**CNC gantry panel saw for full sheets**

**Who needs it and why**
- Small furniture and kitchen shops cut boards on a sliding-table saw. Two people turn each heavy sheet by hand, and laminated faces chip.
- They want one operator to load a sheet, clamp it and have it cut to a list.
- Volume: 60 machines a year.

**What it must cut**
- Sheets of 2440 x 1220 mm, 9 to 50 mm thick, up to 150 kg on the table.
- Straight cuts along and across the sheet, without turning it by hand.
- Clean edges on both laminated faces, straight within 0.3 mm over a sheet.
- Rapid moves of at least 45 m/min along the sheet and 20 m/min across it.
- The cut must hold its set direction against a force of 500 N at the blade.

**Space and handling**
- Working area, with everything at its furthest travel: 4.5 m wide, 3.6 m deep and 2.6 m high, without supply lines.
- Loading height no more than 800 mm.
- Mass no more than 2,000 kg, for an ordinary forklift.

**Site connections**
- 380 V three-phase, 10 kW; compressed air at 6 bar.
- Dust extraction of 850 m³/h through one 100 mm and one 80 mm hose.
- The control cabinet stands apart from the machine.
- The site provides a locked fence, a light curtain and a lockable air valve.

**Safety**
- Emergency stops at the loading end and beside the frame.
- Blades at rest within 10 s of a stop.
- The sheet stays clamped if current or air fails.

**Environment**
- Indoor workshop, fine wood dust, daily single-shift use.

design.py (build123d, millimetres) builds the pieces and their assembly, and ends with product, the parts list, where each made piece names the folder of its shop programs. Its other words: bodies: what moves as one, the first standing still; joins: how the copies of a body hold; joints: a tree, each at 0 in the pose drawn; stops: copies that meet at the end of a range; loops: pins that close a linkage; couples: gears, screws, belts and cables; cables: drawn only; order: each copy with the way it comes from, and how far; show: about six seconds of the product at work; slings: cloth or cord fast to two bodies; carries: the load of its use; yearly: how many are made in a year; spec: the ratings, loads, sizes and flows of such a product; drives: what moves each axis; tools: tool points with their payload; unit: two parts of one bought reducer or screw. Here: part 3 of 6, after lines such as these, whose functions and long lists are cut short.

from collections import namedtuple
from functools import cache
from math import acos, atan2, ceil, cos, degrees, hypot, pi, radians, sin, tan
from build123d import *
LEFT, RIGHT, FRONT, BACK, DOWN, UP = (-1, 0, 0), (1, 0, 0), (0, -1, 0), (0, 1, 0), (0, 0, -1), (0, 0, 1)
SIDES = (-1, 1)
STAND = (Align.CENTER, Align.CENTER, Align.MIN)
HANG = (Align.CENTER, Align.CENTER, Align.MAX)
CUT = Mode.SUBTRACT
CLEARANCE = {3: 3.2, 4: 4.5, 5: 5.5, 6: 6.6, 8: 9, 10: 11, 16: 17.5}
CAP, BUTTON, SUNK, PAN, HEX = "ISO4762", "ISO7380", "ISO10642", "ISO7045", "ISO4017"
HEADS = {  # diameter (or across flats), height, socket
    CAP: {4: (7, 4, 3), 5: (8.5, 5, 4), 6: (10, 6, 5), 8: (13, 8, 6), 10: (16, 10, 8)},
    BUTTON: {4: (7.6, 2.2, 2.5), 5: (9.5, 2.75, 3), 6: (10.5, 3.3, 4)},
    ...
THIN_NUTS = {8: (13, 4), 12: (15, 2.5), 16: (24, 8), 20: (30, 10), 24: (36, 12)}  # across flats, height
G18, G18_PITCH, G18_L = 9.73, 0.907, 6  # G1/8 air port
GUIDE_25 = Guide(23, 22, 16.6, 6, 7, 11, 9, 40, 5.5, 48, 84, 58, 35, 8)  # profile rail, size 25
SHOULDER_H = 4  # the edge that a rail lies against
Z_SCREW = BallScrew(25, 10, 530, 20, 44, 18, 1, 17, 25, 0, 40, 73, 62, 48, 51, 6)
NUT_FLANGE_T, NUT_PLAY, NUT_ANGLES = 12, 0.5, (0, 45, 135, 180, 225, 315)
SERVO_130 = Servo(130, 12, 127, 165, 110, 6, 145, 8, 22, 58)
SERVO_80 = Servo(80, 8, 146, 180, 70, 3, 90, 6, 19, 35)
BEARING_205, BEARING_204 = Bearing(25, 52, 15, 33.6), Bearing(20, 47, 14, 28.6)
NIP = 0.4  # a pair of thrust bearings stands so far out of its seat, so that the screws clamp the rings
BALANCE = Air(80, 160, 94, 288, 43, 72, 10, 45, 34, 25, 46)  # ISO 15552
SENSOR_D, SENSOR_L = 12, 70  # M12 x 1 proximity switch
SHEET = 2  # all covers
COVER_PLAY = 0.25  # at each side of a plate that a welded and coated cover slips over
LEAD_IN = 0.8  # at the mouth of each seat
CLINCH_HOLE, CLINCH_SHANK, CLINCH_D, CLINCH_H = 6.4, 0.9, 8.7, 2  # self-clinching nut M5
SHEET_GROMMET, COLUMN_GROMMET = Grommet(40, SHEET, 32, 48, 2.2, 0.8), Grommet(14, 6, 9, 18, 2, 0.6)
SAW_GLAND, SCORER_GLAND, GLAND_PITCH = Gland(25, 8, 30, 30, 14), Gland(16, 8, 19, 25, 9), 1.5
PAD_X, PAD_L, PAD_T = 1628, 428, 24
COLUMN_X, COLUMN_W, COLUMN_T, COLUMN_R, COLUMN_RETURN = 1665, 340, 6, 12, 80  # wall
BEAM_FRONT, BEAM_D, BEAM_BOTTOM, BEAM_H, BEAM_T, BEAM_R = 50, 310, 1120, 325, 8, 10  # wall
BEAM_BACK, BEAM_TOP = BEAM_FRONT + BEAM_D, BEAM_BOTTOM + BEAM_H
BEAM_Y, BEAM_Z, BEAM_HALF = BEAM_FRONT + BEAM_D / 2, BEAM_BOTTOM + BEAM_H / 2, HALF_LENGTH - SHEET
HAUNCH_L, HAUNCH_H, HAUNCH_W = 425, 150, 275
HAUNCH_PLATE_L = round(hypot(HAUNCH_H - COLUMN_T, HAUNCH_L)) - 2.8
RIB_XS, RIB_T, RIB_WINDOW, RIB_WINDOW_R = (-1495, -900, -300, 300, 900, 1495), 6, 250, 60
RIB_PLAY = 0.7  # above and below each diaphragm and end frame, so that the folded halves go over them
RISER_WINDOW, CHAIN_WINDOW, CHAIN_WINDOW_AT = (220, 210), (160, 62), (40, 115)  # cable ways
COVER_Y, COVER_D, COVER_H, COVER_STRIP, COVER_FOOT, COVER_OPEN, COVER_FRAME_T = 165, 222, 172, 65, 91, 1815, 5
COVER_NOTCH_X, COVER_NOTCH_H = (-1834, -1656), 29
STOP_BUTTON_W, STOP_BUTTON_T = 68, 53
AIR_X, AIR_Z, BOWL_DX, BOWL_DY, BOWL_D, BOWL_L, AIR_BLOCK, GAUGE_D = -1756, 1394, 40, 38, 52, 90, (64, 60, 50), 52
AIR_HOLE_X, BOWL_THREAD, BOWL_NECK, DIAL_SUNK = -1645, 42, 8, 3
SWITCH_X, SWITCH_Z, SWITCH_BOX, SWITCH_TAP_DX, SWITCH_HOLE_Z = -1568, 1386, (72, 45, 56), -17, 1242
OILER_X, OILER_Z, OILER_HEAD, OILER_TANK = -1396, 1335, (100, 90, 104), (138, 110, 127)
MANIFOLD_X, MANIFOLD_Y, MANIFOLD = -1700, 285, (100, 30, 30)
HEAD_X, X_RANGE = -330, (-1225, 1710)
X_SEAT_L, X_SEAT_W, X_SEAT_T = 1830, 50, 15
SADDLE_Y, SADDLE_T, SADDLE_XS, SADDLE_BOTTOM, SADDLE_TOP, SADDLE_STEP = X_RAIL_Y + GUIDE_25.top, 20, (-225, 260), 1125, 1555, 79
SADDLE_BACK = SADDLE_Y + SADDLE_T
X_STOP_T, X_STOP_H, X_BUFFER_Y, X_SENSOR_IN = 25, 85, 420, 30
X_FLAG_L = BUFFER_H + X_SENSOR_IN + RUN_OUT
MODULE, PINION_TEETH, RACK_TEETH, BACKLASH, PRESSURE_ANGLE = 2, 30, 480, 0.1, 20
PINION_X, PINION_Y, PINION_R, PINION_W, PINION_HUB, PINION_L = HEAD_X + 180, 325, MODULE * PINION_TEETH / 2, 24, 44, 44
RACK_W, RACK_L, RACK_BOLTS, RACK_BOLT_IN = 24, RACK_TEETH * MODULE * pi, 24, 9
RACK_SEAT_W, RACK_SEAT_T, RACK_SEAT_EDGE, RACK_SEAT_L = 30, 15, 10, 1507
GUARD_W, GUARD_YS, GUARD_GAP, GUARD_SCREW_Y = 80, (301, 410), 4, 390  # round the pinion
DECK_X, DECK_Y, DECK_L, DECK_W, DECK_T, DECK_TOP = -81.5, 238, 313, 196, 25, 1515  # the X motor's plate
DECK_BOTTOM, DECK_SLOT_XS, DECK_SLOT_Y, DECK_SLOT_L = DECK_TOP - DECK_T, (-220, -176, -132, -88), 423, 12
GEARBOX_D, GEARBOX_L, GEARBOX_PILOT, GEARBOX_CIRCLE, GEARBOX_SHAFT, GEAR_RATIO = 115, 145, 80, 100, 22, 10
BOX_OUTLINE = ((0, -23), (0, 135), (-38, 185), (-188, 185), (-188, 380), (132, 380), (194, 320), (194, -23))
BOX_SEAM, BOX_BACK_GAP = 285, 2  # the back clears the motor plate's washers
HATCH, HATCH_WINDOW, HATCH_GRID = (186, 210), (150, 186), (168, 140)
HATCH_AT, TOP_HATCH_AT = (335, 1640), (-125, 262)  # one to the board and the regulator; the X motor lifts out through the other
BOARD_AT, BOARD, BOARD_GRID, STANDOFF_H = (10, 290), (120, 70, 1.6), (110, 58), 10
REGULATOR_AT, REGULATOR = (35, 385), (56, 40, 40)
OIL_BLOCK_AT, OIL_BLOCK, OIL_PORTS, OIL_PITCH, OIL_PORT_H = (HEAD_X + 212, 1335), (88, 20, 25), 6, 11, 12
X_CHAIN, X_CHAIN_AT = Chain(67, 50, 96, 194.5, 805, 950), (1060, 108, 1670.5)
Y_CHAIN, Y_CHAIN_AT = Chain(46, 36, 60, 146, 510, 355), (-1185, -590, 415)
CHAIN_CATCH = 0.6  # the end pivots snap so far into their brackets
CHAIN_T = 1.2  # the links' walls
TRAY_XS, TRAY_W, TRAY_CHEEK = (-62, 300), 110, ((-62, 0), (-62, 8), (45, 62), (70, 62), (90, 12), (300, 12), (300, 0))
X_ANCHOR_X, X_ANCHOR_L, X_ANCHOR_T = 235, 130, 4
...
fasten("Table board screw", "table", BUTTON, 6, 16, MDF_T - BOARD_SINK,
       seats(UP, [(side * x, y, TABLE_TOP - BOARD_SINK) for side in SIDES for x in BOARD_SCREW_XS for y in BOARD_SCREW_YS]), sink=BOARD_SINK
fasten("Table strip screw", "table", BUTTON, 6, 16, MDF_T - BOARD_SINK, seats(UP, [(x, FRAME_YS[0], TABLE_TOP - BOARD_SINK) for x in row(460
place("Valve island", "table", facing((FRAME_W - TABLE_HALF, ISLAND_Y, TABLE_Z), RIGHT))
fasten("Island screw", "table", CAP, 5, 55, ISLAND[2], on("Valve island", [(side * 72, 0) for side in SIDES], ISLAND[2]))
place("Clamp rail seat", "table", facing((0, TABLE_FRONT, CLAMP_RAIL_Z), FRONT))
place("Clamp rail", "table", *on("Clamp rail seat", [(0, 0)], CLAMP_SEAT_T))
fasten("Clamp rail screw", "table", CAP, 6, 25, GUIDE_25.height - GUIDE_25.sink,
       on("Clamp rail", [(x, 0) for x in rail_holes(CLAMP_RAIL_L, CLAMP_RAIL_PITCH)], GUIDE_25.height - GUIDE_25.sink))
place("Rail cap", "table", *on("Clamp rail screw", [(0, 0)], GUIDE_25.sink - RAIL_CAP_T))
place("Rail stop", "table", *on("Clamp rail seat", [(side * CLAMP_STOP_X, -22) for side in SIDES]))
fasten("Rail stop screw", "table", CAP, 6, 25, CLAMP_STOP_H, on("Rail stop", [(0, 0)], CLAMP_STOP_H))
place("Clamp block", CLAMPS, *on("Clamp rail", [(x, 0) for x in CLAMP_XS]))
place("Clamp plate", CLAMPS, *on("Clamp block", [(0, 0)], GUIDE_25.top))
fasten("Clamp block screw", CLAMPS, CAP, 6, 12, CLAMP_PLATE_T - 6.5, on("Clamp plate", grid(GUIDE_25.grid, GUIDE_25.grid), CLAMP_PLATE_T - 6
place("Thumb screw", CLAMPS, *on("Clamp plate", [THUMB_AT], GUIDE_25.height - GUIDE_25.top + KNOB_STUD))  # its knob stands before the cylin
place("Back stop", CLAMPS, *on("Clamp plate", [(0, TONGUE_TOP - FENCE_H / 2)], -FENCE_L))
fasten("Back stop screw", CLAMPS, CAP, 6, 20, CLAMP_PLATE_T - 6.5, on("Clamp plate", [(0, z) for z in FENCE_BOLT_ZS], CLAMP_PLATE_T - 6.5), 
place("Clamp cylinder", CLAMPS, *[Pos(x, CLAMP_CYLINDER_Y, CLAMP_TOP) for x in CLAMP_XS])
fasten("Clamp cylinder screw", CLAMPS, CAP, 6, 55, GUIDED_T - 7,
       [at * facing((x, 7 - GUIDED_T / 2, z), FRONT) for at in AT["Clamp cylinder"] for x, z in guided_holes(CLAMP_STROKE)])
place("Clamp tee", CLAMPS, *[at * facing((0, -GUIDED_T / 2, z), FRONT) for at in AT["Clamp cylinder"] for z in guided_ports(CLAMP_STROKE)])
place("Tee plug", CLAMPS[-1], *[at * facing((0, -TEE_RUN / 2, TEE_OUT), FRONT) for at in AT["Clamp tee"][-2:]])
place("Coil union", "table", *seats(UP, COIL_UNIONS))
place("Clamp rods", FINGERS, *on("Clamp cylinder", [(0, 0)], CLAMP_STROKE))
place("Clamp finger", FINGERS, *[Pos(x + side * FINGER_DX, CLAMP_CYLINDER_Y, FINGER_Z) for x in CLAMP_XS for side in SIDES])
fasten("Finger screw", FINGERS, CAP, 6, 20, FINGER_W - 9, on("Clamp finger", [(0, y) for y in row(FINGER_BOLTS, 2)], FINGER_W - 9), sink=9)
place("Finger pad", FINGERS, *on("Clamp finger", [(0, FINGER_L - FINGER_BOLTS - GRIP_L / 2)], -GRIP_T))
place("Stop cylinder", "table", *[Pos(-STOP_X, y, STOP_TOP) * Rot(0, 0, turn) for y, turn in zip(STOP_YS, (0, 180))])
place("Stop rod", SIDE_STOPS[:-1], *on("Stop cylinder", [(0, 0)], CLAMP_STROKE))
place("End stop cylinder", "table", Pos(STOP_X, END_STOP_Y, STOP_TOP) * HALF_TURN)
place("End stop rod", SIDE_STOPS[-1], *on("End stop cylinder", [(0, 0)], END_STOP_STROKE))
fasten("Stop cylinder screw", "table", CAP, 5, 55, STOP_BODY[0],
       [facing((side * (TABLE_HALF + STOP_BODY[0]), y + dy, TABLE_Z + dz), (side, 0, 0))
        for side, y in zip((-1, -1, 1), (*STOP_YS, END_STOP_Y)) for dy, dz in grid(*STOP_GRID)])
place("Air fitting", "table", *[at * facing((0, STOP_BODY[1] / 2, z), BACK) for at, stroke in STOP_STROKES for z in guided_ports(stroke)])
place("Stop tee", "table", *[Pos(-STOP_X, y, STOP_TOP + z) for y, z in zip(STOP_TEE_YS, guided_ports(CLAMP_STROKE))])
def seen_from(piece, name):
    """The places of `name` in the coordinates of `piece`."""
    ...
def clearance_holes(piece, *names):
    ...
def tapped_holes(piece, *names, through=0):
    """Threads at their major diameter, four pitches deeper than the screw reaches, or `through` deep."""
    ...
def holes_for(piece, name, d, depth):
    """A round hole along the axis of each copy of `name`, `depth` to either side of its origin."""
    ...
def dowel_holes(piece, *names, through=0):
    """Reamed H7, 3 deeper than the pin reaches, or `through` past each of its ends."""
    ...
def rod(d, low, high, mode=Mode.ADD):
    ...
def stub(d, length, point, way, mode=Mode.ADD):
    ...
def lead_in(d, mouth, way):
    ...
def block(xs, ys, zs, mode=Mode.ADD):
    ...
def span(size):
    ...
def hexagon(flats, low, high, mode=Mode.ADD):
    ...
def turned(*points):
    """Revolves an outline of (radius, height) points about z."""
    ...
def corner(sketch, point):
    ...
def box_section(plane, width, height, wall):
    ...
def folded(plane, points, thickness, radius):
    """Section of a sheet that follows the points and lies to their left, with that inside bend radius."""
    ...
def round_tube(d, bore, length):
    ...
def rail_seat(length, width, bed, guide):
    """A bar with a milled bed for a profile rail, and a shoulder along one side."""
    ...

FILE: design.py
@cache
def make_haunch_cheek():
    with BuildPart() as cheek:
        with BuildSketch(Plane.XZ):
            Polygon((0, 0), (0, -HAUNCH_H), (HAUNCH_L, -COLUMN_T), (HAUNCH_L, 0), align=None)
        extrude(amount=COLUMN_T / 2, both=True)
    return cheek.part


@cache
def make_haunch_plate():
    with BuildPart() as plate:
        Box(HAUNCH_PLATE_L, HAUNCH_W - 2 * COLUMN_T, COLUMN_T, align=STAND)
    return plate.part


def beam_half(side):
    y, z = side * BEAM_D / 2, side * BEAM_H / 2
    extrude(folded(Plane.YZ, [(0, -z), (y, -z), (y, z), (0, z)], BEAM_T, BEAM_R), BEAM_HALF, both=True)
    with BuildSketch(Plane.XY.offset(-BEAM_H / 2)) as windows:  # the cables come up the columns
        with Locations(*[(end * PAD_X, 0) for end in SIDES]):
            RectangleRounded(*RISER_WINDOW, 20)
    extrude(windows.sketch, BEAM_T, dir=UP, mode=CUT)


def make_beam_front():
    with BuildPart() as beam:
        beam_half(-1)
        with BuildSketch(Plane.XY.offset(BEAM_H / 2)):
            with Locations((CHAIN_WINDOW_AT[0], CHAIN_WINDOW_AT[1] - BEAM_Y)):
                RectangleRounded(*CHAIN_WINDOW, 8)
        extrude(amount=-BEAM_T, mode=CUT)
        for d, x, z in ((12, AIR_HOLE_X, AIR_Z), (12, SWITCH_X + SWITCH_TAP_DX, SWITCH_HOLE_Z), (30, OILER_X, OILER_Z + 50)):
            stub(d + 1, BEAM_T, (x, -BEAM_D / 2, z - BEAM_Z), BACK, CUT)
        tapped_holes("Beam front", "Air unit screw", "Pressure switch screw", "Oiler screw", "Tray screw", "Earth screw")
    return beam.part


def make_beam_back():
    with BuildPart() as beam:
        beam_half(1)
        tapped_holes("Beam back", "Beam cover screw")
        clearance_holes("Beam back", "Manifold screw")
    return beam.part


def rib_outline(plane):
    with BuildSketch(plane) as outline:
        RectangleRounded(BEAM_D - 2 * BEAM_T, BEAM_H - 2 * (BEAM_T + RIB_PLAY), BEAM_R)
        RectangleRounded(RIB_WINDOW, RIB_WINDOW, RIB_WINDOW_R, mode=CUT)
    return outline.sketch


@cache
def make_beam_diaphragm():
    with BuildPart() as rib:
        extrude(rib_outline(Plane.YZ), RIB_T / 2, both=True)
    return rib.part


@cache
def make_beam_end_frame():
    with BuildPart() as frame:
        extrude(rib_outline(Plane.XY), RIB_T)
        tapped_holes("Beam end frame", "End cover screw")
    return frame.part


@cache
def make_beam_end_cover():
    with BuildPart() as cover:
        with BuildSketch():
            RectangleRounded(BEAM_D, BEAM_H, 6)
        extrude(amount=SHEET)
        clearance_holes("Beam end cover", "End cover screw")
    return cover.part

def beam_cover(piece, way):
    # two lengths from stock sheet, butt-welded and dressed flush
    extrude(folded(Plane.YZ, [(COVER_STRIP, COVER_H), (0, COVER_H), (0, 0), (COVER_FOOT, 0)], SHEET, SHEET), BEAM_HALF, dir=way)
    clearance_holes(piece, "Beam cover screw")


def make_left_beam_cover():
    with BuildPart() as cover:
        beam_cover("Left beam cover", LEFT)
        block(COVER_NOTCH_X, (0, COVER_NOTCH_H), (0, COVER_NOTCH_H), CUT)
    return cover.part


def make_right_beam_cover():
    with BuildPart() as cover:
        beam_cover("Right beam cover", RIGHT)
    return cover.part


@cache
def make_cover_roof():
    with BuildPart() as roof:  # between the two roofs the cover is open for the carriage
        Box(BEAM_HALF - COVER_OPEN, COVER_D - COVER_STRIP, SHEET, align=HANG)
    return roof.part


@cache
def make_cover_end_frame():
    with BuildPart() as frame:
        with BuildSketch(Plane.YZ):
            with Locations(((COVER_D + SHEET) / 2, COVER_H / 2)):
                RectangleRounded(COVER_D - SHEET, COVER_H - 2 * SHEET, SHEET)
                RectangleRounded(COVER_D - 70, COVER_H - 60, 15, mode=CUT)
        extrude(amount=COVER_FRAME_T / 2, both=True)
        tapped_holes("Cover end frame", "Cover end screw")
    return frame.part


@cache
def make_cover_end_plate():
    with BuildPart() as plate:
        with BuildSketch(Plane.YZ):
            with Locations((COVER_D / 2, COVER_H / 2)):
                RectangleRounded(COVER_D, COVER_H, 2 * SHEET)
        extrude(amount=SHEET / 2, both=True)
        clearance_holes("Cover end plate", "Cover end screw")
    return plate.part


@cache
def make_stop_button_box():
    with BuildPart() as box:
        with BuildSketch():
            RectangleRounded(STOP_BUTTON_W, STOP_BUTTON_W, 6)
        extrude(amount=STOP_BUTTON_T)
        rod(20, 0, 20, CUT)  # cable entry
        clearance_holes("Stop button box", "Stop button screw")
    return box.part


@cache
def make_stop_button():
    with BuildPart() as button:
        rod(30, 0, 20)
        rod(40, 20, 39)
        fillet(button.edges().group_by(Axis.Z)[-1], 9)
    return button.part


# ================================================================ air unit, pressure switch and oiler
def make_air_unit():
    width, depth, height = AIR_BLOCK
    with BuildPart() as unit:
        with BuildSketch():
            with Locations(*[(side * BOWL_DX, -BOWL_DY) for side in SIDES]):
                RectangleRounded(width, depth, 8)
        extrude(amount=height / 2, both=True)
        block(span(22), (-depth, 0), span(height - 12))  # joiner and wall bracket
        block(span(22), (-3, 0), (-72, 0))
        stub(42, 12, (-BOWL_DX, -BOWL_DY, height / 2), UP)  # regulator's ring and knob
        stub(32, 44, (-BOWL_DX, -BOWL_DY, height / 2), UP)
        stub(14, 34, (BOWL_DX, -BOWL_DY, height / 2), UP)  # drip dome
        stub(GAUGE_D, 22, (12 - BOWL_DX, -66, 0), FRONT)
        stub(GAUGE_D - 6, DIAL_SUNK, (12 - BOWL_DX, -88, 0), BACK, CUT)
        for side in SIDES:
            stub(BOWL_THREAD, BOWL_NECK + 1, (side * BOWL_DX, -BOWL_DY, -height / 2), UP, CUT)
        stub(20, 20, (-BOWL_DX - width / 2, -BOWL_DY, 0), LEFT)
        stub(13.16, 12, (-BOWL_DX - width / 2 - 20, -BOWL_DY, 0), RIGHT, CUT)  # G1/4 inlet
        stub(16, 8, (BOWL_DX + width / 2, -BOWL_DY, 0), RIGHT)
        clearance_holes("Air unit", "Air unit screw")
    return unit.part


@cache
def make_air_unit_bowl():
    with BuildPart() as bowl:
        rod(BOWL_D, -BOWL_L + 6, 0)
        fillet(bowl.edges().group_by(Axis.Z)[0], 12)
        rod(12, -BOWL_L, -BOWL_L + 6)  # drain
        rod(BOWL_THREAD, 0, BOWL_NECK)
        with Locations((0, 0, -40)):
            with PolarLocations(BOWL_D / 2, 6, 20):
                Box(4, 7, 48, mode=CUT)  # the guard's windows
    return bowl.part


def make_air_unit_dial():
    with BuildPart() as dial:
        rod(GAUGE_D - 6, 0, DIAL_SUNK)
        with Locations((0, 0, DIAL_SUNK)):
            Box(GAUGE_D - 18, 2, 1, rotation=(0, 0, 35), align=STAND)  # pointer
            with PolarLocations(GAUGE_D / 2 - 7, 11, -45, 270, endpoint=True):
                Box(4, 0.8, 0.6, mode=CUT)
    return dial.part


def make_pressure_switch():
    width, depth, height = SWITCH_BOX
    with BuildPart() as switch:
        with BuildSketch(Plane.XZ):
            RectangleRounded(width, height, 3)
        extrude(amount=depth)
        block(span(54), (-3, 0), (0, height / 2 + 14))
        holes_for("Pressure switch", "Pressure switch union", G18, G18_L)
        clearance_holes("Pressure switch", "Pressure switch screw")
    return switch.part


def make_pressure_switch_union():
    with BuildPart() as union:
        rod(12, -50, 0)
        rod(G18, 0, G18_L - 0.5)
        hexagon(17, -14, -4)
        hexagon(14, -42, -28)
    return union.part


def make_oiler():
    width, depth, height = OILER_HEAD
    with BuildPart() as head:
        with BuildSketch():
            with Locations((0, -depth / 2)):
                RectangleRounded(width, depth, 6)
        extrude(amount=height)
        chamfer(head.edges().group_by(Axis.Z)[-1], 3)
        block(span(width + 34), (-3, 0), (68, 92))  # wall ears
        block((-10, 40), (-depth, 2 - depth), (25, 85), CUT)  # timer panel
        with Locations(Plane.XZ.offset(depth - 2).location * Pos(15, 42)):
            with GridLocations(15, 15, 3, 2):
                Box(9, 9, 2, align=STAND)
        stub(34, 14, (width / 2, -depth + 30, 45), RIGHT)  # gauge
        stub(16, 8, (-width / 2, -30, 62), LEFT)  # cable gland
        clearance_holes("Oiler", "Oiler screw")
    return head.part


def make_oiler_tank():
    width, depth, height = OILER_TANK
    with BuildPart() as tank:
        with BuildSketch():
            RectangleRounded(width, depth, 10)
        extrude(amount=-height, taper=1.5)
        fillet(tank.edges().group_by(Axis.Z)[0], 5)
        block(span(width - 18), span(depth - 18), (4 - height, -4), CUT)
    return tank.part


def make_oiler_cap():
    with BuildPart() as cap:
        rod(30, 0, 16)
        chamfer(cap.edges().group_by(Axis.Z)[-1], 3)
    return cap.part


def make_air_manifold():
    with BuildPart() as manifold:
        Box(*MANIFOLD, align=HANG)
        for x in row(18, 5):
            stub(14, 14, (x, 0, -MANIFOLD[2]), DOWN)
        tapped_holes("Air manifold", "Manifold screw")
    return manifold.part


# ================================================================ X axis
@cache
def make_x_rail_seat():
    with BuildPart() as seat:
        rail_seat(X_SEAT_L, X_SEAT_W, X_SEAT_T, GUIDE_25)
        tapped_holes("X rail seat", "X rail screw")
    return seat.part


@cache
def make_rack_seat():
    with BuildPart() as seat:
        block(span(RACK_SEAT_L), (-RACK_SEAT_EDGE, RACK_SEAT_W - RACK_SEAT_EDGE), (0, RACK_SEAT_T + SHOULDER_H))
        block(span(RACK_SEAT_L), (0, RACK_SEAT_W), (RACK_SEAT_T, RACK_SEAT_T + SHOULDER_H), CUT)
        tapped_holes("Rack seat", "Rack screw")
    return seat.part


@cache
def make_x_stop():
    with BuildPart() as stop:
        with BuildSketch() as outline:  # the post takes the buffer, the toe is the limit switch's flag
            Polygon((-X_STOP_T, 0), (X_FLAG_L, 0), (X_FLAG_L, X_STOP_T), (0, X_STOP_T), (0, X_STOP_H), (-X_STOP_T, X_STOP_H), align=None)
            fillet(corner(outline, (0, X_STOP_T)), 12)
        extrude(amount=X_STOP_T / 2, both=True)
        holes_for("X stop", "X buffer", 8, X_STOP_T)
    return stop.part


def make_x_rack():
    pitch, slope = MODULE * pi, tan(radians(PRESSURE_ANGLE))
    tip, root = pitch / 4 - BACKLASH / 2 - MODULE * slope, pitch / 4 - BACKLASH / 2 + 1.25 * MODULE * slope
    floor = RACK_W - 2.25 * MODULE
    teeth = [point for x in row(pitch, RACK_TEETH) for point in ((x - root, floor), (x - tip, RACK_W), (x + tip, RACK_W), (x + root, floor))]
    with BuildPart() as rack:
        with BuildSketch():
            Polygon((RACK_L / 2, floor), (RACK_L / 2, 0), (-RACK_L / 2, 0), (-RACK_L / 2, floor), *teeth, align=None)
        extrude(amount=RACK_W)
        clearance_holes("X rack", "Rack screw")
    return rack.part


def make_x_pinion():
    base, root, tip = PINION_R * cos(radians(PRESSURE_ANGLE)), PINION_R - 1.25 * MODULE, PINION_R + MODULE

    def half_tooth(radius):
        involute = [tan(angle) - angle for angle in (radians(PRESSURE_ANGLE), acos(min(1, base / radius)))]
        return (MODULE * pi / 4 - BACKLASH / 2) / PINION_R + involute[0] - involute[1]

    flank = [(radius, half_tooth(radius)) for radius in (root, base, PINION_R - 1, PINION_R, PINION_R + 1, tip)]
    tooth = [(radius, -angle) for radius, angle in flank] + flank[::-1]
    with BuildPart() as pinion:
        with BuildSketch():
            Polygon(*[(radius * sin(turn + angle), -radius * cos(turn + angle))
                      for turn in [2 * pi * i / PINION_TEETH for i in range(PINION_TEETH)] for radius, angle in tooth], align=None)
        extrude(amount=PINION_W)
        rod(PINION_HUB, 0, PINION_L)
        Hole(GEARBOX_SHAFT / 2)
        block((0, GEARBOX_SHAFT / 2 + 2.8), span(6.04), (0, PINION_L), CUT)
        holes_for("X pinion", "Pinion set screw", 6, 9)
    return pinion.part


def make_saddle():
    (left, right), high, low = SADDLE_XS, SADDLE_TOP - SADDLE_BOTTOM, DECK_BOTTOM - SADDLE_BOTTOM
    with BuildPart() as saddle:
        with BuildSketch(Plane.XZ) as outline:
            Polygon((left, 0), (right, 0), (right, low), (SADDLE_STEP, low), (SADDLE_STEP, high), (left + 35, high), (left, low), align=None)
            fillet(corner(outline, (SADDLE_STEP, low)), 11)
        extrude(amount=SADDLE_T / 2, both=True)
        clearance_holes("Saddle", "X block screw", "Z housing screw", "Balance bracket screw")
        tapped_holes("Saddle", "Riser screw", "Motor plate screw", "Distributor screw")
        holes_for("Saddle", "X sensor nut", SENSOR_D, SADDLE_T)
        dowel_holes("Saddle", "Motor plate dowel")
    return saddle.part


def make_motor_plate():
    with BuildPart() as plate:
        Box(DECK_L - 2 * COVER_PLAY, DECK_W, DECK_T, align=STAND)
        with BuildSketch():
            with Locations(*[(x - DECK_X, DECK_SLOT_Y - DECK_Y - DECK_W / 2) for x in DECK_SLOT_XS]):
                SlotOverall(DECK_SLOT_L, CLEARANCE[8], rotation=90)  # sets the pinion's mesh
        extrude(amount=DECK_T, mode=CUT)
        holes_for("Motor plate", "Gearbox", GEARBOX_PILOT, DECK_T)
        lead_in(GEARBOX_PILOT, seen_from("Motor plate", "Gearbox")[0].position, DOWN)
        holes_for("Motor plate", "Board standoff", 3, 9)
        clearance_holes("Motor plate", "Gearbox screw")
        dowel_holes("Motor plate", "Motor plate dowel")
        tapped_holes("Motor plate", "Regulator screw", "Box screw", "Guard screw", "Earth screw")
    return plate.part


def make_pinion_guard():
    half, low, (front, back) = GUARD_W / 2, BEAM_TOP + GUARD_GAP - DECK_BOTTOM, (y - PINION_Y for y in GUARD_YS)
    with BuildPart() as guard:
        extrude(folded(Plane.XZ.offset(-front), [(half, low), (half, 0), (-half, 0), (-half, low)], SHEET, SHEET), back - front, dir=BACK)
        with BuildSketch():  # passes the pinion's hub
            with Locations((0, front)):
                SlotCenterToCenter(-2 * front, PINION_HUB + 6, rotation=90)
        extrude(amount=-SHEET, mode=CUT)
        clearance_holes("Pinion guard", "Guard screw")
    return guard.part


def gearbox_output(play, mode):
    rod(30 + play, -20, 10, mode)
    rod(GEARBOX_PILOT + play, -58 - play, -20 + play, mode)  # planet carrier


def gearbox_input(play, mode):
    rod(45 + play, SERVO_130.pilot_h + 1 - GEARBOX_L - 10 * play, -58.5 + 5 * play, mode)
    rod(60 + play, -80 - play, -70 + play, mode)


def make_gearbox():
    with BuildPart() as case:
        rod(GEARBOX_PILOT - 0.04, 0, 4)
        rod(GEARBOX_D, -100, 0)
        with BuildSketch(Plane.XY.offset(-GEARBOX_L)):
            RectangleRounded(SERVO_130.square, SERVO_130.square, 8)
        extrude(amount=GEARBOX_L - 100)
        rod(SERVO_130.pilot + 0.04, -GEARBOX_L, SERVO_130.pilot_h + 0.5 - GEARBOX_L, CUT)
        gearbox_output(0.1, CUT)
        gearbox_input(0.1, CUT)
        tapped_holes("Gearbox", "Gearbox screw", "X motor screw")
    return case.part


def make_gearbox_output():
    with BuildPart() as output:
        gearbox_output(0, Mode.ADD)
        rod(GEARBOX_SHAFT - 0.02, 10, 10 + PINION_L)
        block((0, GEARBOX_SHAFT / 2 + 2.5), span(6), (14, 6 + PINION_L))  # key 6 x 6
    return output.part


def make_gearbox_input():
    with BuildPart() as hub:
        gearbox_input(0, Mode.ADD)
        rod(SERVO_130.shaft, -GEARBOX_L, SERVO_130.shaft_l + 1 - GEARBOX_L, CUT)  # clamps the motor's shaft
    return hub.part


def make_box_top():
    with BuildPart() as top:
        extrude(folded(Plane.YZ, [(BOX_OUTLINE[-1][0], BOX_SEAM), *BOX_OUTLINE[6:2:-1]], SHEET, SHEET), DECK_L / 2, both=True)
        holes_for("Box top", "Box grommet", SHEET_GROMMET.hole, 2 * SHEET)
        with BuildSketch(Plane(seen_from("Box top", "Box hatch")[1])):
            RectangleRounded(*HATCH_WINDOW, 8)
        extrude(amount=-SHEET, mode=CUT)
        holes_for("Box top", "Hatch nut", CLINCH_HOLE, SHEET)
    return top.part


def make_box_front():
    with BuildPart() as front:
        extrude(folded(Plane.YZ, [(BOX_OUTLINE[3][0] + SHEET, BOX_OUTLINE[3][1]), BOX_OUTLINE[2], BOX_OUTLINE[1], (0, 0)], SHEET, SHEET), DECK_L / 2, both=True)
    return front.part


def make_box_back():
    with BuildPart() as back:
        with BuildSketch(Plane.XZ):
            Rectangle(DECK_L, BOX_SEAM - BOX_BACK_GAP)
            with Locations((-50, 90)):
                with GridLocations(1, 14, 1, 5):
                    SlotOverall(120, 6, mode=CUT)  # air for the motor
        extrude(amount=SHEET / 2, both=True)
        holes_for("Box back", "Box grommet", SHEET_GROMMET.hole, 2 * SHEET)
    return back.part


def box_side(piece):
    with BuildSketch(Plane.YZ) as outline:
        Polygon(*BOX_OUTLINE, align=None)
        fillet([corner(outline, point) for point in BOX_OUTLINE[4:7]], 2 * SHEET)
    extrude(outline.sketch, SHEET / 2, both=True)
    clearance_holes(piece, "Box screw")


def make_box_left_side():
    with BuildPart() as side:
        box_side("Box left side")
        holes_for("Box left side", "Box grommet", SHEET_GROMMET.hole, 2 * SHEET)
    return side.part


def make_box_right_side():
    with BuildPart() as side:
        box_side("Box right side")
        with BuildSketch(Plane.YZ):
            with Locations((X_CHAIN_AT[1] - DECK_Y, X_CHAIN_HIGH - DECK_TOP)):
                RectangleRounded(X_CHAIN.width - 8, X_CHAIN.height - 8, 4)
            with Locations((HATCH_AT[0] - DECK_Y, HATCH_AT[1] - DECK_TOP)):
                RectangleRounded(*HATCH_WINDOW, 8)
        extrude(amount=SHEET, both=True, mode=CUT)
        for nuts in ("Chain end nut", "Hatch nut"):
            holes_for("Box right side", nuts, CLINCH_HOLE, SHEET)
    return side.part


def make_box_hatch():
    with BuildPart() as hatch:
        with BuildSketch():
            RectangleRounded(*HATCH, 6)
        extrude(amount=SHEET)
        clearance_holes("Box hatch", "Hatch screw")
    return hatch.part


def make_sensor_board():
    with BuildPart() as board:
        Box(*BOARD, align=STAND)
        clearance_holes("Sensor board", "Board screw")
    return board.part


@cache
def make_board_standoff():
    with BuildPart() as standoff:
        hexagon(5.5, 0, STANDOFF_H)
        rod(3, -6, 0)
        rod(3, STANDOFF_H - 6, STANDOFF_H, CUT)
    return standoff.part


def make_balance_regulator():
    with BuildPart() as regulator:
        Box(*REGULATOR, align=STAND)
        rod(28, REGULATOR[2], REGULATOR[2] + 40)
        for side in SIDES:
            stub(13, 14, (side * 22, -side * 12, REGULATOR[2]), UP)
        clearance_holes("Balance regulator", "Regulator screw")
    return regulator.part


@cache
def make_oil_distributor():
    with BuildPart() as distributor:
        Box(*OIL_BLOCK, align=STAND)
        for x in row(OIL_PITCH, OIL_PORTS):
            stub(9, OIL_PORT_H, (x, 0, OIL_BLOCK[2]), UP)
        clearance_holes("Oil distributor", "Distributor screw")
    return distributor.part


# ================================================================ drag chains
def drag_chain(chain):
    """Lies in xz with its loop about the origin and both runs toward -x."""
    with BuildLine() as path:
        Line((-chain.low, -chain.radius), (0, -chain.radius))
        ThreePointArc((0, -chain.radius), (chain.radius, 0), (0, chain.radius))
        Line((0, chain.radius), (-chain.high, chain.radius))
    wire = path.wire()
    count = round(wire.length / chain.pitch)
    pivots = [wire @ (i / count) for i in range(count + 1)]
    links = [(Pos((a + b) / 2) * Rot(0, 0, degrees(atan2((b - a).Y, (b - a).X))), (b - a).length) for a, b in zip(pivots, pivots[1:])]
    face = chain.width / 2 - 1
    with BuildPart() as made:
        with BuildSketch(Plane.XZ):  # cross bars
            with Locations(*[at for at, _ in links]):
                with GridLocations(1, chain.height - CHAIN_T, 1, 2):
                    Rectangle(chain.pitch * 0.6, CHAIN_T)
        extrude(amount=face, both=True)
        for layer in (0, 1):  # outer and inner side plates
            with BuildSketch(*[Plane.XZ.offset(side * (face - (layer + 0.5) * CHAIN_T)) for side in SIDES]):
                for at, length in links[layer::2]:
                    with Locations(at):
                        SlotCenterToCenter(length, chain.height)
            extrude(amount=CHAIN_T / 2, both=True)
        with BuildSketch(*[Plane.XZ.offset(side * (face - 0.5)) for side in SIDES]):  # pivots
            with Locations(*pivots):
                Circle(chain.height / 6)
        extrude(amount=1.5, both=True)
    return made.part


def make_x_chain():
    return drag_chain(X_CHAIN)


def make_y_chain():
    return drag_chain(Y_CHAIN)


def pivot_eyes(chain, point, way):
    """The holes of an end bracket that the chain's last pivots snap into."""
    with Locations(facing(point, way)):
        Cylinder(chain.height / 6 + 0.1, 2 * chain.width, mode=CUT)


def make_chain_tray():
    high = max(z for _, z in TRAY_CHEEK)
    with BuildPart() as tray:
        extrude(folded(Plane.YZ.offset(TRAY_XS[0]), [(-TRAY_W / 2, high), (-TRAY_W / 2, 0), (TRAY_W / 2, 0), (TRAY_W / 2, high)], SHEET, SHEET),
                TRAY_XS[1] - TRAY_XS[0], dir=RIGHT)
        with BuildSketch(Plane.XZ):
            Polygon(*TRAY_CHEEK, align=None)
        extrude(amount=TRAY_W, both=True, mode=Mode.INTERSECT)
        with BuildSketch():
            with Locations((CHAIN_WINDOW_AT[0], CHAIN_WINDOW_AT[1] - X_CHAIN_AT[1])):
                RectangleRounded(*CHAIN_WINDOW, 8)
        extrude(amount=SHEET, mode=CUT)
        clearance_holes("Chain tray", "Tray screw")
    return tray.part


def make_x_chain_anchor():
    with BuildPart() as anchor:
        Box(X_ANCHOR_L, X_CHAIN.width + 6, X_ANCHOR_T, align=STAND)
        block((0, X_ANCHOR_L / 2), span(X_CHAIN.width + 6), (0, X_CHAIN.height - 6))
        block(span(X_ANCHOR_L), span(X_CHAIN.width - 2 * CHAIN_CATCH), (X_ANCHOR_T, X_CHAIN.height), CUT)
        pivot_eyes(X_CHAIN, (X_CHAIN_AT[0] - X_CHAIN.low - X_ANCHOR_X, 0, X_CHAIN_LOW - BEAM_TOP - SHEET), BACK)
        with Locations(*seen_from("X chain anchor", "Tray screw")):
            CounterSinkHole(CLEARANCE[5] / 2, HEADS[SUNK][5][0] / 2, counter_sink_angle=90)
    return anchor.part


def make_x_chain_end():
    with BuildPart() as end:
        block(span(X_CHAIN.width + 6), (-48, X_CHAIN.height / 2), (0, X_ANCHOR_T))
        block(span(X_CHAIN.width + 6), span(X_CHAIN.height - 6), (0, 60))
        block(span(X_CHAIN.width - 2 * CHAIN_CATCH), span(X_CHAIN.height), (X_ANCHOR_T, 60), CUT)
        pivot_eyes(X_CHAIN, (0, 0, X_CHAIN_AT[0] - X_CHAIN.high - BOX_RIGHT), RIGHT)
        block(span(X_CHAIN.width - 8), span(X_CHAIN.height - 8), (0, X_ANCHOR_T), CUT)
        clearance_holes("X chain end", "Chain end screw")
    return end.part

@cache
def make_y_chain_anchor():
    with BuildPart() as anchor:
        Box(ANGLE_W, Y_ANCHOR_L, Y_CHAIN.height, align=HANG)
        block(span(Y_CHAIN.width - 2 * CHAIN_CATCH), span(Y_ANCHOR_L), (-Y_CHAIN.height, -Y_ANCHOR_T), CUT)
        pivot_eyes(Y_CHAIN, (AT["Y chain anchor"][0].inverse() * Pos(Y_CHAIN_AT[0], Y_CHAIN_AT[1] + Y_CHAIN.low, Y_CHAIN_LOW)).position, RIGHT)
        tapped_holes("Y chain anchor", "Anchor screw")
    return anchor.part


@cache
def make_y_chain_bracket():
    with BuildPart() as bracket:
        extrude(folded(Plane.YZ, [(-ANGLE_L, 0), (0, 0), (0, ANGLE_H)], ANGLE_T, ANGLE_T), ANGLE_W / 2, both=True)
        clearance_holes("Y chain bracket", "Anchor screw", "Chain bracket screw")
    return bracket.part


# ================================================================ Z axis
@cache
def make_z_riser():
    with BuildPart() as riser:
        rail_seat(Z_RAIL_L, RISER_W, RISER_H, GUIDE_25)
        clearance_holes("Z riser", "Riser screw")
        tapped_holes("Z riser", "Z rail screw")
    return riser.part


def make_z_nut_housing():
    front = SADDLE_BACK - Z_SCREW_Y
    with BuildPart() as housing:
        block(span(Z_HOUSING_W), (front, front + Z_HOUSING_L), (0, Z_HOUSING_H))
        Hole((Z_SCREW.nut_d + NUT_PLAY) / 2)
        tapped_holes("Z nut housing", "Z nut screw", "Z housing screw")
    return housing.part


def make_balance_bracket():
    with BuildPart() as bracket:
        block(span(BALANCE.square), (SADDLE_BACK - Z_SCREW_Y, BALANCE.square / 2), (0, BRACKET_T))
        rod(BALANCE.collar + NUT_PLAY, BRACKET_T - CYLINDER_BOSS_H - 1, BRACKET_T, CUT)  # ISO 15552 rear collar
        clearance_holes("Balance bracket", "Balance cylinder screw")
        tapped_holes("Balance bracket", "Balance bracket screw")
    return bracket.part


def make_slide_plate():
    with BuildPart() as plate:
        Box(SLIDE_W, SLIDE_T, SLIDE_TOP - SLIDE_BOTTOM, align=STAND)
        chamfer(plate.edges().filter_by(Axis.Y), 10)
        clearance_holes("Slide plate", "Z block screw", "Shelf screw", "Shelf gusset screw")
        tapped_holes("Slide plate", "Mast screw", "Valve screw", "Z stop screw", through=SLIDE_T)
        holes_for("Slide plate", "Z sensor nut", SENSOR_D, SLIDE_T)
    return plate.part


@cache
def make_z_stop():
    width, thickness, height = Z_STOP
    with BuildPart() as stop:  # the lower limit switch looks out of the upper block's notch
        with BuildSketch(Plane.XZ):
            Rectangle(width, height, align=(Align.CENTER, Align.MIN))
            RectangleRounded(Z_STOP_NOTCH[0], 2 * Z_STOP_NOTCH[1], 3, mode=CUT)
        extrude(amount=thickness / 2, both=True)
        rod(SENSOR_D, 0, height, CUT)
        clearance_holes("Z stop", "Z stop screw")
    return stop.part


def make_mast():
    with BuildPart() as mast:
        Box(MAST_W, MAST_T, YOKE_Z - MAST_BOTTOM, align=STAND)
        clearance_holes("Mast", "Mast screw")
        tapped_holes("Mast", "Yoke screw", "Cable arm screw")
    return mast.part


def make_cable_arm():
    root, end = 1 - MAST_T / 2, ARM_END - SLIDE_BACK - MAST_T / 2
    with BuildPart() as arm:
        with BuildSketch():
            with Locations((0, (root + end) / 2)):
                RectangleRounded(ARM_W, end - root, 10)
        extrude(amount=ARM_T)
        clearance_holes("Cable arm", "Cable arm screw")
        holes_for("Cable arm", "Saw gland", SAW_GLAND.thread, ARM_T)
        holes_for("Cable arm", "Scorer gland", SCORER_GLAND.thread, ARM_T)
    return arm.part


def make_yoke():
    bell = (Z_SCREW_X - YOKE_X, Z_SCREW_Y - YOKE_Y, YOKE_T)
    with BuildPart() as yoke:
        with BuildSketch():
            RectangleRounded(YOKE_L - 2 * COVER_PLAY, YOKE_W - 2 * COVER_PLAY, 6)
        extrude(amount=YOKE_T)
        stub(BELL_SPIGOT, BELL_SPIGOT_H, bell, DOWN, CUT)  # its floor clamps the bearings' outer rings
        stub(BELL_THROAT, YOKE_T, bell, DOWN, CUT)
        lead_in(BELL_SPIGOT, bell, DOWN)
        holes_for("Yoke", "Balance rod nut", 21, YOKE_T)
        clearance_holes("Yoke", "Yoke screw", "Bell screw")
        tapped_holes("Yoke", "Z cover screw")
    return yoke.part


BELL_SEAT = 2 * BEARING_204.width - BELL_SPIGOT_H - NIP
BELL_OUTSIDE = ((BELL_SPIGOT / 2 - 0.52, -BELL_SPIGOT_H), (BELL_SPIGOT / 2 - 0.02, 0.5 - BELL_SPIGOT_H), (BELL_SPIGOT / 2 - 0.02, 0), (BELL_D / 2, 0), (BELL_D / 2, BELL_H))
BELL_MOUTH = ((SERVO_80.pilot / 2 + LEAD_IN, BELL_H), (SERVO_80.pilot / 2, BELL_H - LEAD_IN), (SERVO_80.pilot / 2, BELL_SEAT + 6), (BELL_THROAT / 2, BELL_SEAT + 6))
BELL_BORE = ((BEARING_204.outer / 2 + LEAD_IN, -BELL_SPIGOT_H), (BEARING_204.outer / 2, LEAD_IN - BELL_SPIGOT_H), (BEARING_204.outer / 2, BELL_SEAT))


def make_z_bell():
    with BuildPart() as bell:  # H7 seat for two 204 bearings below, pilot of an 80 servo flange above
        turned(*BELL_OUTSIDE, *BELL_MOUTH, (BELL_THROAT / 2, BELL_SEAT), *BELL_BORE[::-1])
        for z in BELL_KEY_ZS:  # a key reaches each hub of the coupling
            stub(BELL_KEY_D, BELL_D, (0, 0, z), BACK, CUT)
        tapped_holes("Z bell", "Bell screw", "Z motor screw")
    return bell.part


def z_cover_half(piece):
    x, y = YOKE_L / 2 + SHEET, YOKE_W / 2 + SHEET
    extrude(folded(Plane.XY, [(-x, y - SHEET), (-x, -y), (x, -y)], SHEET, SHEET), Z_COVER_H)
    clearance_holes(piece, "Z cover screw")


def make_z_cover_front():
    with BuildPart() as cover:
        z_cover_half("Z cover front")
        holes_for("Z cover front", "Z cover grommet", SHEET_GROMMET.hole, SHEET)
    return cover.part


def make_z_cover_back():
    with BuildPart() as cover:
        z_cover_half("Z cover back")
        with BuildSketch(Plane.XZ.offset(YOKE_W / 2)):  # air for the motor
            with Locations((0, Z_COVER_H / 2)):
                with GridLocations(1, 36, 1, 7):
                    SlotOverall(120, 6)
        extrude(amount=SHEET, mode=CUT)
    return cover.part


def make_z_cover_lid():
    with BuildPart() as lid:
        with BuildSketch():
            RectangleRounded(YOKE_L + 2 * SHEET, YOKE_W + 2 * SHEET, 2 * SHEET)
        extrude(amount=SHEET)
    return lid.part


def make_swivel_valve():
    width, length, height = VALVE
    with BuildPart() as valve:
        block(span(width), (-8, length / 2), (0, height))
        block(span(width - 7), (-length / 2, -8), (0, height + 6))  # both coils and their plug
        for y in (4, 24, 44):
            stub(13, 14, (0, y, height), UP)
        clearance_holes("Swivel valve", "Valve screw")
    return valve.part


# ================================================================ swivel
def make_shelf():
    half, front, arm = SHELF_W / 2, SLIDE_BACK - HEAD_Y, PIVOT_X - HEAD_X + SHELF_ARM_W / 2
    near, far = round(PIN_OFF - SHELF_ARM_W / 2), round(PIN_OFF + SHELF_ARM_W / 2)
    with BuildPart() as shelf:
        with BuildSketch() as outline:
            Polygon((-half, front), (half, front), (half, near - 30), (half + 45, near), (arm, near), (arm, far), (half, SHELF_REACH),
                    (40 - half, SHELF_REACH), (-half, SHELF_REACH - 40), align=None)
            fillet([corner(outline, point) for point in ((half, near - 30), (half + 45, near))], 30)
            fillet([corner(outline, point) for point in ((arm, near), (arm, far))], 15)
            Circle(SHELF_HOLE / 2, mode=CUT)
        extrude(amount=SHELF_T)
        rod(RING_SEAT, 0, RING_SUNK, CUT)  # locates the bearing's outer ring
        rod(SHELF_RELIEF, 0, RING_SUNK + 2, CUT)
        lead_in(RING_SEAT, (0, 0, 0), UP)
        tapped_holes("Shelf", "Shelf screw", "Outer ring screw", "Swivel stop screw")
        clearance_holes("Shelf", "Shelf gusset foot screw", "Pivot block screw")
        dowel_holes("Shelf", "Swivel stop dowel")
    return shelf.part


@cache
def make_gusset():
    with BuildPart() as gusset:  # two stand on the shelf, two hang behind the saw plate
        with BuildSketch(Plane.YZ):
            Polygon((0, 0), (GUSSET_L, 0), (GUSSET_L, GUSSET_NOSE), (GUSSET_NOSE, GUSSET_H), (0, GUSSET_H), align=None)
        extrude(amount=GUSSET_T / 2, both=True)
        tapped_holes("Gusset", "Shelf gusset screw", "Shelf gusset foot screw")
    return gusset.part


def make_swivel_outer_ring():
    track, mid = RING_TRACK / 2 + 0.25, RING_H / 2
    with BuildPart() as outer:
        turned((track, 0), (RING_D / 2 - 1, 0), (RING_D / 2, 1), (RING_D / 2, RING_H - 1), (RING_D / 2 - 1, RING_H), (track, RING_H),
               (track, mid + 6.2), (track + 6.2, mid), (track, mid - 6.2))
        with Locations((0, 0, RING_H)):
            with PolarLocations(RING_OUTER_CIRCLE / 2, RING_BOLTS):
                CounterBoreHole(2.75, 4.75, RING_SINK)
    return outer.part


def make_swivel_inner_ring():
    track, mid = RING_TRACK / 2, RING_H / 2
    with BuildPart() as inner:
        turned((RING_BORE / 2, 1), (RING_BORE / 2 + 1, 0), (track - 0.25, 0), (track - 0.25, mid - 6.2), (track, mid - 6.2), (track + 6.2, mid),
               (track, mid + 6.2), (track - 0.25, mid + 6.2), (track - 0.25, RING_H), (RING_BORE / 2 + 1, RING_H), (RING_BORE / 2, RING_H - 1))
        with PolarLocations(RING_INNER_CIRCLE / 2, RING_BOLTS):
            Hole(2.5)
    return inner.part


HUB_NECK, HUB_PILOT = RING_BORE / 2 - 0.01, HUB_SPIGOT / 2 - 0.02
HUB_OUTLINE = ((HUB_BORE / 2, -HUB_SPIGOT_H), (HUB_PILOT - 0.5, -HUB_SPIGOT_H), (HUB_PILOT, 0.5 - HUB_SPIGOT_H), (HUB_PILOT, 0), (HUB_FLANGE / 2, 0),
               (HUB_FLANGE / 2, HUB_FLANGE_T), (HUB_NECK, HUB_FLANGE_T), (HUB_NECK, HUB_H - 1), (HUB_NECK - 1, HUB_H), (HUB_PILOT, HUB_H),
               (HUB_PILOT, HUB_H + HUB_SPIGOT_H - 0.5), (HUB_PILOT - 0.5, HUB_H + HUB_SPIGOT_H), (HUB_BORE / 2, HUB_H + HUB_SPIGOT_H))


def make_swivel_hub():
    with BuildPart() as hub:  # the saw's cables pass down the bore
        turned(*HUB_OUTLINE)
        clearance_holes("Swivel hub", "Inner ring screw")
        tapped_holes("Swivel hub", "Crank screw", "Head plate screw")
        dowel_holes("Swivel hub", "Crank dowel", "Head plate dowel")
    return hub.part


def make_crank():
    with BuildPart() as crank:
        with BuildSketch() as outline:
            Circle(CRANK_HUB / 2)
            with Locations((CRANK_R / 2, 0)):
                SlotCenterToCenter(CRANK_R, CRANK_ARM_W)
            Rectangle(CRANK_TAIL_L, CRANK_TAIL_W, align=(Align.MAX, Align.CENTER))  # the tail meets the stop bolts
            fillet([vertex for vertex in outline.vertices() if abs(hypot(vertex.X, vertex.Y) - CRANK_HUB / 2) < 0.01], 8)
            Circle(HUB_SPIGOT / 2, mode=CUT)
        extrude(amount=CRANK_T)
        lead_in(HUB_SPIGOT, (0, 0, 0), UP)
        clearance_holes("Crank", "Crank screw")
        dowel_holes("Crank", "Crank dowel", through=CRANK_T)
        holes_for("Crank", "Crank pin", PIN_SCREW, CRANK_T)
    return crank.part


@cache
def make_swivel_stop():
    with BuildPart() as dog:
        Box(*DOG, align=STAND)
        clearance_holes("Swivel stop", "Swivel stop screw")
        tapped_holes("Swivel stop", "Stop bolt")
        dowel_holes("Swivel stop", "Swivel stop dowel")
    return dog.part


def make_pivot_block():
    with BuildPart() as pivot:
        Box(*PIVOT_BLOCK, align=STAND)
        holes_for("Pivot block", "Pivot pin", PIN_SCREW, PIVOT_BLOCK[2])
        tapped_holes("Pivot block", "Pivot block screw", through=PIVOT_BLOCK[2])
    return pivot.part


@cache
def make_shoulder_screw(length):
    tip, shoulder, top = PIN_SCREW / 2, PIN_D / 2 - 0.01, length + PIN_HEAD_H
    with BuildPart() as screw:
        turned((0, -PIN_SCREW_L), (tip - 0.8, -PIN_SCREW_L), (tip, 1 - PIN_SCREW_L), (tip, -3), (tip - 1, -3), (tip - 1, 0), (shoulder, 0), (shoulder, length),
               (PIN_HEAD / 2, length), (PIN_HEAD / 2, top), (0, top))
        hexagon(8, top - 6, top, CUT)
    return screw.part


# ================================================================ saw head
def make_head_plate():
    with BuildPart() as plate:
        block(span(HEAD_PLATE_L), HEAD_PLATE_YS, (0, HEAD_PLATE_T))
        chamfer(plate.edges().filter_by(Axis.Z).group_by(Axis.Y)[-1], 20)
        Hole(HUB_SPIGOT / 2)
        lead_in(HUB_SPIGOT, (0, 0, HEAD_PLATE_T), DOWN)
        clearance_holes("Head plate", "Head plate screw", "Saw plate screw", "Head gusset foot screw")
        dowel_holes("Head plate", "Head plate dowel", through=HEAD_PLATE_T)
    return plate.part


def make_saw_plate():
    top = WALL_TOP - BLADE_Z
    with BuildPart() as plate:  # it ends flush with the hood, above the closed clamps
        with BuildSketch() as outline:
            Polygon(HOOD_RIM[0], (HOOD_RIM[1][0], HOOD_RIM[1][1] - SHEET), (HOOD_RIM[2][0] + SHEET, top), (HOOD_RIM[3][0], top), *SCORER_RIM, align=None)
            fillet(corner(outline, SCORER_RIM[0]), 11)
            Circle(SAW.pilot / 2, mode=CUT)
            with Locations((SCORER_DX, SCORER_DZ + SCORER_RANGE[0])):  # the scorer's arbor passes here
                SlotCenterToCenter(2 * SCORER_TRAVEL, COLLAR_SLOT, rotation=90, mode=CUT)
        extrude(amount=WALL_T)
        lead_in(SAW.pilot, (0, 0, 0), UP)
        clearance_holes("Saw plate", "Saw motor screw", "Head gusset screw")
        tapped_holes("Saw plate", "Saw plate screw", "Hood screw", "Jack bracket screw")
        tapped_holes("Saw plate", "Scorer lock screw", through=WALL_T)
        dowel_holes("Saw plate", "Hood pin")
    return plate.part


def make_scorer_slide():
    width, height, thickness = SCORER_SLIDE
    with BuildPart() as slide:  # hangs on the jack screw, and is set and locked from behind, with hood and blades in place
        with BuildSketch():
            with Locations((0, SCORER_SLIDE_TOP - height / 2)):
                RectangleRounded(width, height, 6)
            Circle(SCORER.pilot / 2, mode=CUT)
            with Locations(*[(x, SCORER_LOCK_UP) for x in row(SCORER_LOCKS[0], 2)]):
                SlotOverall(SCORER_TRAVEL + SCORER_LOCKS[1] + 8, CLEARANCE[8], rotation=90, mode=CUT)
            with Locations((0, SCORER_SLIDE_TOP - JACK_BRIDGE - JACK_WINDOW[1] / 2)):
                SlotOverall(*JACK_WINDOW[::-1], rotation=90, mode=CUT)
        extrude(amount=thickness)
        lead_in(SCORER.pilot, (0, 0, 0), UP)
        clearance_holes("Scorer slide", "Scorer motor screw")
        stub(SCREWS["Jack screw"].d, JACK_BRIDGE + JACK_WINDOW[0] / 2, (0, SCORER_SLIDE_TOP, thickness / 2), FRONT, CUT)
    return slide.part


def make_jack_bracket():
    with BuildPart() as bracket:
        Box(*JACK_BRACKET, align=STAND)
        clearance_holes("Jack bracket", "Jack bracket screw", "Jack screw")
    return bracket.part


def arbor_core(arbor, play, mode):
    rod(arbor.collar + play, -30, arbor.neck, mode)
    rod(arbor.body[1] * 0.45 + play, 80 - arbor.length - play, -30 + play, mode)


def arbor_motor(piece, arbor):
    width, height = arbor.body
    with BuildPart() as motor:
        with BuildSketch():
            RectangleRounded(width, height, 10)
        extrude(amount=-arbor.length)
        with Locations((0, 0, -arbor.length / 2)):  # cooling ribs
            with GridLocations(width, 14, 2, int((height - 40) / 14)):
                Box(14, 7, arbor.length - 110, mode=CUT)
        with Locations((0, 0, -arbor.length)):  # fan grille
            with GridLocations(1, 12, 1, int(height / 18)):
                Box(width * 0.6, 6, 8, mode=CUT)
        block(span(width * 0.55), (0, height / 2 + TERMINAL_BOX_H), TERMINAL_BOX_ZS)
        rod(arbor.pilot - 0.04, 0, 4)
        arbor_core(arbor, 0.1, CUT)
        tapped_holes(piece, f"{piece} screw")
    return motor.part


def arbor_seat(arbor):
    """Where the thread begins, 1 inside the outer flange."""
    return arbor.neck + arbor.shim + 2 * FLANGE_T + BLADE_T - 1


def arbor_shaft(tool, arbor):
    seat = arbor_seat(arbor)
    end = seat + THIN_NUTS[arbor.thread][1] + 5
    with BuildPart() as shaft:
        arbor_core(arbor, 0, Mode.ADD)
        rod(arbor.arbor - 0.04, arbor.neck, seat)
        rod(arbor.thread, seat, end)
        chamfer(shaft.edges().group_by(Axis.Z)[-1], 1)
        hexagon(arbor.socket, end - arbor.socket, end, CUT)  # a hex key holds the arbor against the nut's spanner
        with BuildSketch(Plane(*seen_from(f"{tool} arbor", f"{tool} key"))):
            SlotOverall(KEY_L, arbor.key)
        extrude(amount=arbor.key_t, mode=CUT)
    return shaft.part


def make_key(arbor):
    with BuildPart() as key:  # DIN 6885 A
        with BuildSketch():
            SlotOverall(KEY_L - 0.04, arbor.key - 0.04)
        extrude(amount=arbor.key_t)
    return key.part


def make_scorer_shim():
    return round_tube(SCORER.collar, SCORER.arbor + 0.04, SCORER.shim)


def keyway_top(arbor):
    return arbor.arbor / 2 + arbor.key_h + 0.3


def keyway(arbor, length):
    block((0, keyway_top(arbor)), span(arbor.key), (0, length), CUT)


def flange_outline(arbor):
    bore, rim, land = arbor.arbor / 2, arbor.flange / 2, arbor.flange / 2 - arbor.flange / 10
    return ((bore, LEAD_IN), (bore + LEAD_IN, 0), (round(0.7 * rim), 0), (rim, FLANGE_T - 5), (rim, FLANGE_T), (land, FLANGE_T),
            (land - FLANGE_RECESS, FLANGE_T - FLANGE_RECESS), (bore + LEAD_IN, FLANGE_T - FLANGE_RECESS), (bore, FLANGE_T - FLANGE_RECESS - LEAD_IN))


def blade_flange(arbor):
    with BuildPart() as flange:  # recessed, so that only the rim presses the blade
        turned(*flange_outline(arbor))
        keyway(arbor, FLANGE_T)
    return flange.part


def saw_blade(arbor, hand):
    tip, step = arbor.blade / 2, hand * 2 * pi / arbor.teeth
    tooth = ((tip - 4, 0.1), (tip, 0.72), (tip - 9, 0.66), (tip - 10, 0.9))  # back, tip, hooked face, gullet
    widths = ((arbor.arbor / 2, BLADE_T), (tip - TIP_L, BLADE_T), (tip - TIP_L, arbor.kerf[1]), (tip + TIP_L, 2 * arbor.kerf[0] - arbor.kerf[1]))
    with BuildPart() as blade:  # the teeth are wider than the plate
        turned(*[(radius, (BLADE_T - width) / 2) for radius, width in widths], *[(radius, (BLADE_T + width) / 2) for radius, width in widths[::-1]])
        with BuildSketch():
            Polygon(*[(radius * cos((i + part) * step), radius * sin((i + part) * step)) for i in range(arbor.teeth) for radius, part in tooth], align=None)
        extrude(amount=2 * BLADE_T, both=True, mode=Mode.INTERSECT)
    return blade.part


def make_saw_motor():
    return arbor_motor("Saw motor", SAW)


def make_scorer_motor():
    return arbor_motor("Scorer motor", SCORER)


def make_saw_arbor():
    return arbor_shaft("Saw", SAW)


def make_scorer_arbor():
    return arbor_shaft("Scorer", SCORER)


@cache
def make_saw_flange():
    with BuildPart() as flange:  # the inner one holds the drive pins; the outer one goes over them a quarter turn round
        add(blade_flange(SAW))
        dowel_holes("Saw flange", "Drive pin")
        with PolarLocations(DRIVE_PIN_CIRCLE / 2, 2):
            Hole(CLEARANCE[DRIVE_PIN_D] / 2)
    return flange.part


@cache
def make_scorer_flange():
    return blade_flange(SCORER)


def make_saw_blade():
    with BuildPart() as blade:
        add(saw_blade(SAW, 1))
        holes_for("Saw blade", "Drive pin", DRIVE_PIN_D + DRIVE_PIN_PLAY, 2 * FLANGE_T)
    return blade.part


def make_scorer_blade():
    return saw_blade(SCORER, -1)


def make_hood_front():
    with BuildPart() as front:
        with BuildSketch() as outline:
            Polygon(*HOOD_RIM, *SCORER_RIM[1:], align=None)
            fillet([corner(outline, point) for point in (*HOOD_RIM[1:4], SCORER_RIM[1])], 2 * SHEET)
            with Locations(DUCT_AT):
                RectangleRounded(DUCT_W - 10, DUCT_H - 10, 6, mode=CUT)
        extrude(amount=SHEET)
        clearance_holes("Hood front", "Hood screw")
        holes_for("Hood front", "Brush nut", CLINCH_HOLE, SHEET)
    return front.part


def dust_window(plane):
    with BuildSketch(plane) as window:
        Circle(DUST_D / 2 - SHEET - 1)
        Rectangle(HOOD_DEPTH - 2 * SHEET - 1, DUST_D, mode=Mode.INTERSECT)
    return window.sketch


def make_hood_rim():
    with BuildPart() as rim:
        extrude(folded(Plane.XY, HOOD_RIM[::-1], SHEET, SHEET), HOOD_DEPTH, dir=DOWN)
        extrude(dust_window(Plane(*seen_from("Hood rim", "Spigot plate"))), 2 * SHEET, both=True, mode=CUT)
    return rim.part


def make_spigot_plate():
    with BuildPart() as plate:  # closes the spigot where it is wider than the hood
        rod(DUST_D, 0, SHEET)
        extrude(dust_window(Plane.XY), SHEET, mode=CUT)
    return plate.part


def make_scorer_rim():
    with BuildPart() as rim:
        extrude(folded(Plane.XY, [*SCORER_RIM[:0:-1], (SCORER_RIM[0][0] - SHEET, SCORER_RIM[0][1])], SHEET, SHEET), HOOD_DEPTH, dir=DOWN)
    return rim.part


@cache
def make_hood_post():
    return round_tube(POST_D, POST_BORE, HOOD_DEPTH)


def make_dust_duct():
    with BuildPart() as duct:
        extrude(box_section(Plane.XY, DUCT_W, DUCT_H, SHEET), DUCT_L)
        holes_for("Dust duct", "Duct spigot", DUCT_PORT_D - 2 * SHEET, SHEET)
    return duct.part


def make_duct_cap():
    with BuildPart() as cap:
        with BuildSketch():
            RectangleRounded(DUCT_W, DUCT_H, 2 * SHEET)
        extrude(amount=SHEET)
    return cap.part


def make_dust_spigot():
    return round_tube(DUST_D, DUST_D - 2 * SHEET, DUST_L)


def make_duct_spigot():
    return round_tube(DUCT_PORT_D, DUCT_PORT_D - 2 * SHEET, DUCT_PORT_L)


def brush_section(inset):
    length, depth = BRUSH_END - HOOD_RIM[0][0], HOOD_DEPTH + SHEET
    return folded(Plane.XY, [(inset - BRUSH_T, depth - inset), (inset - BRUSH_T, inset - BRUSH_T), (length - inset, inset - BRUSH_T)], BRUSH_T - 2 * inset, 0.5 + inset)
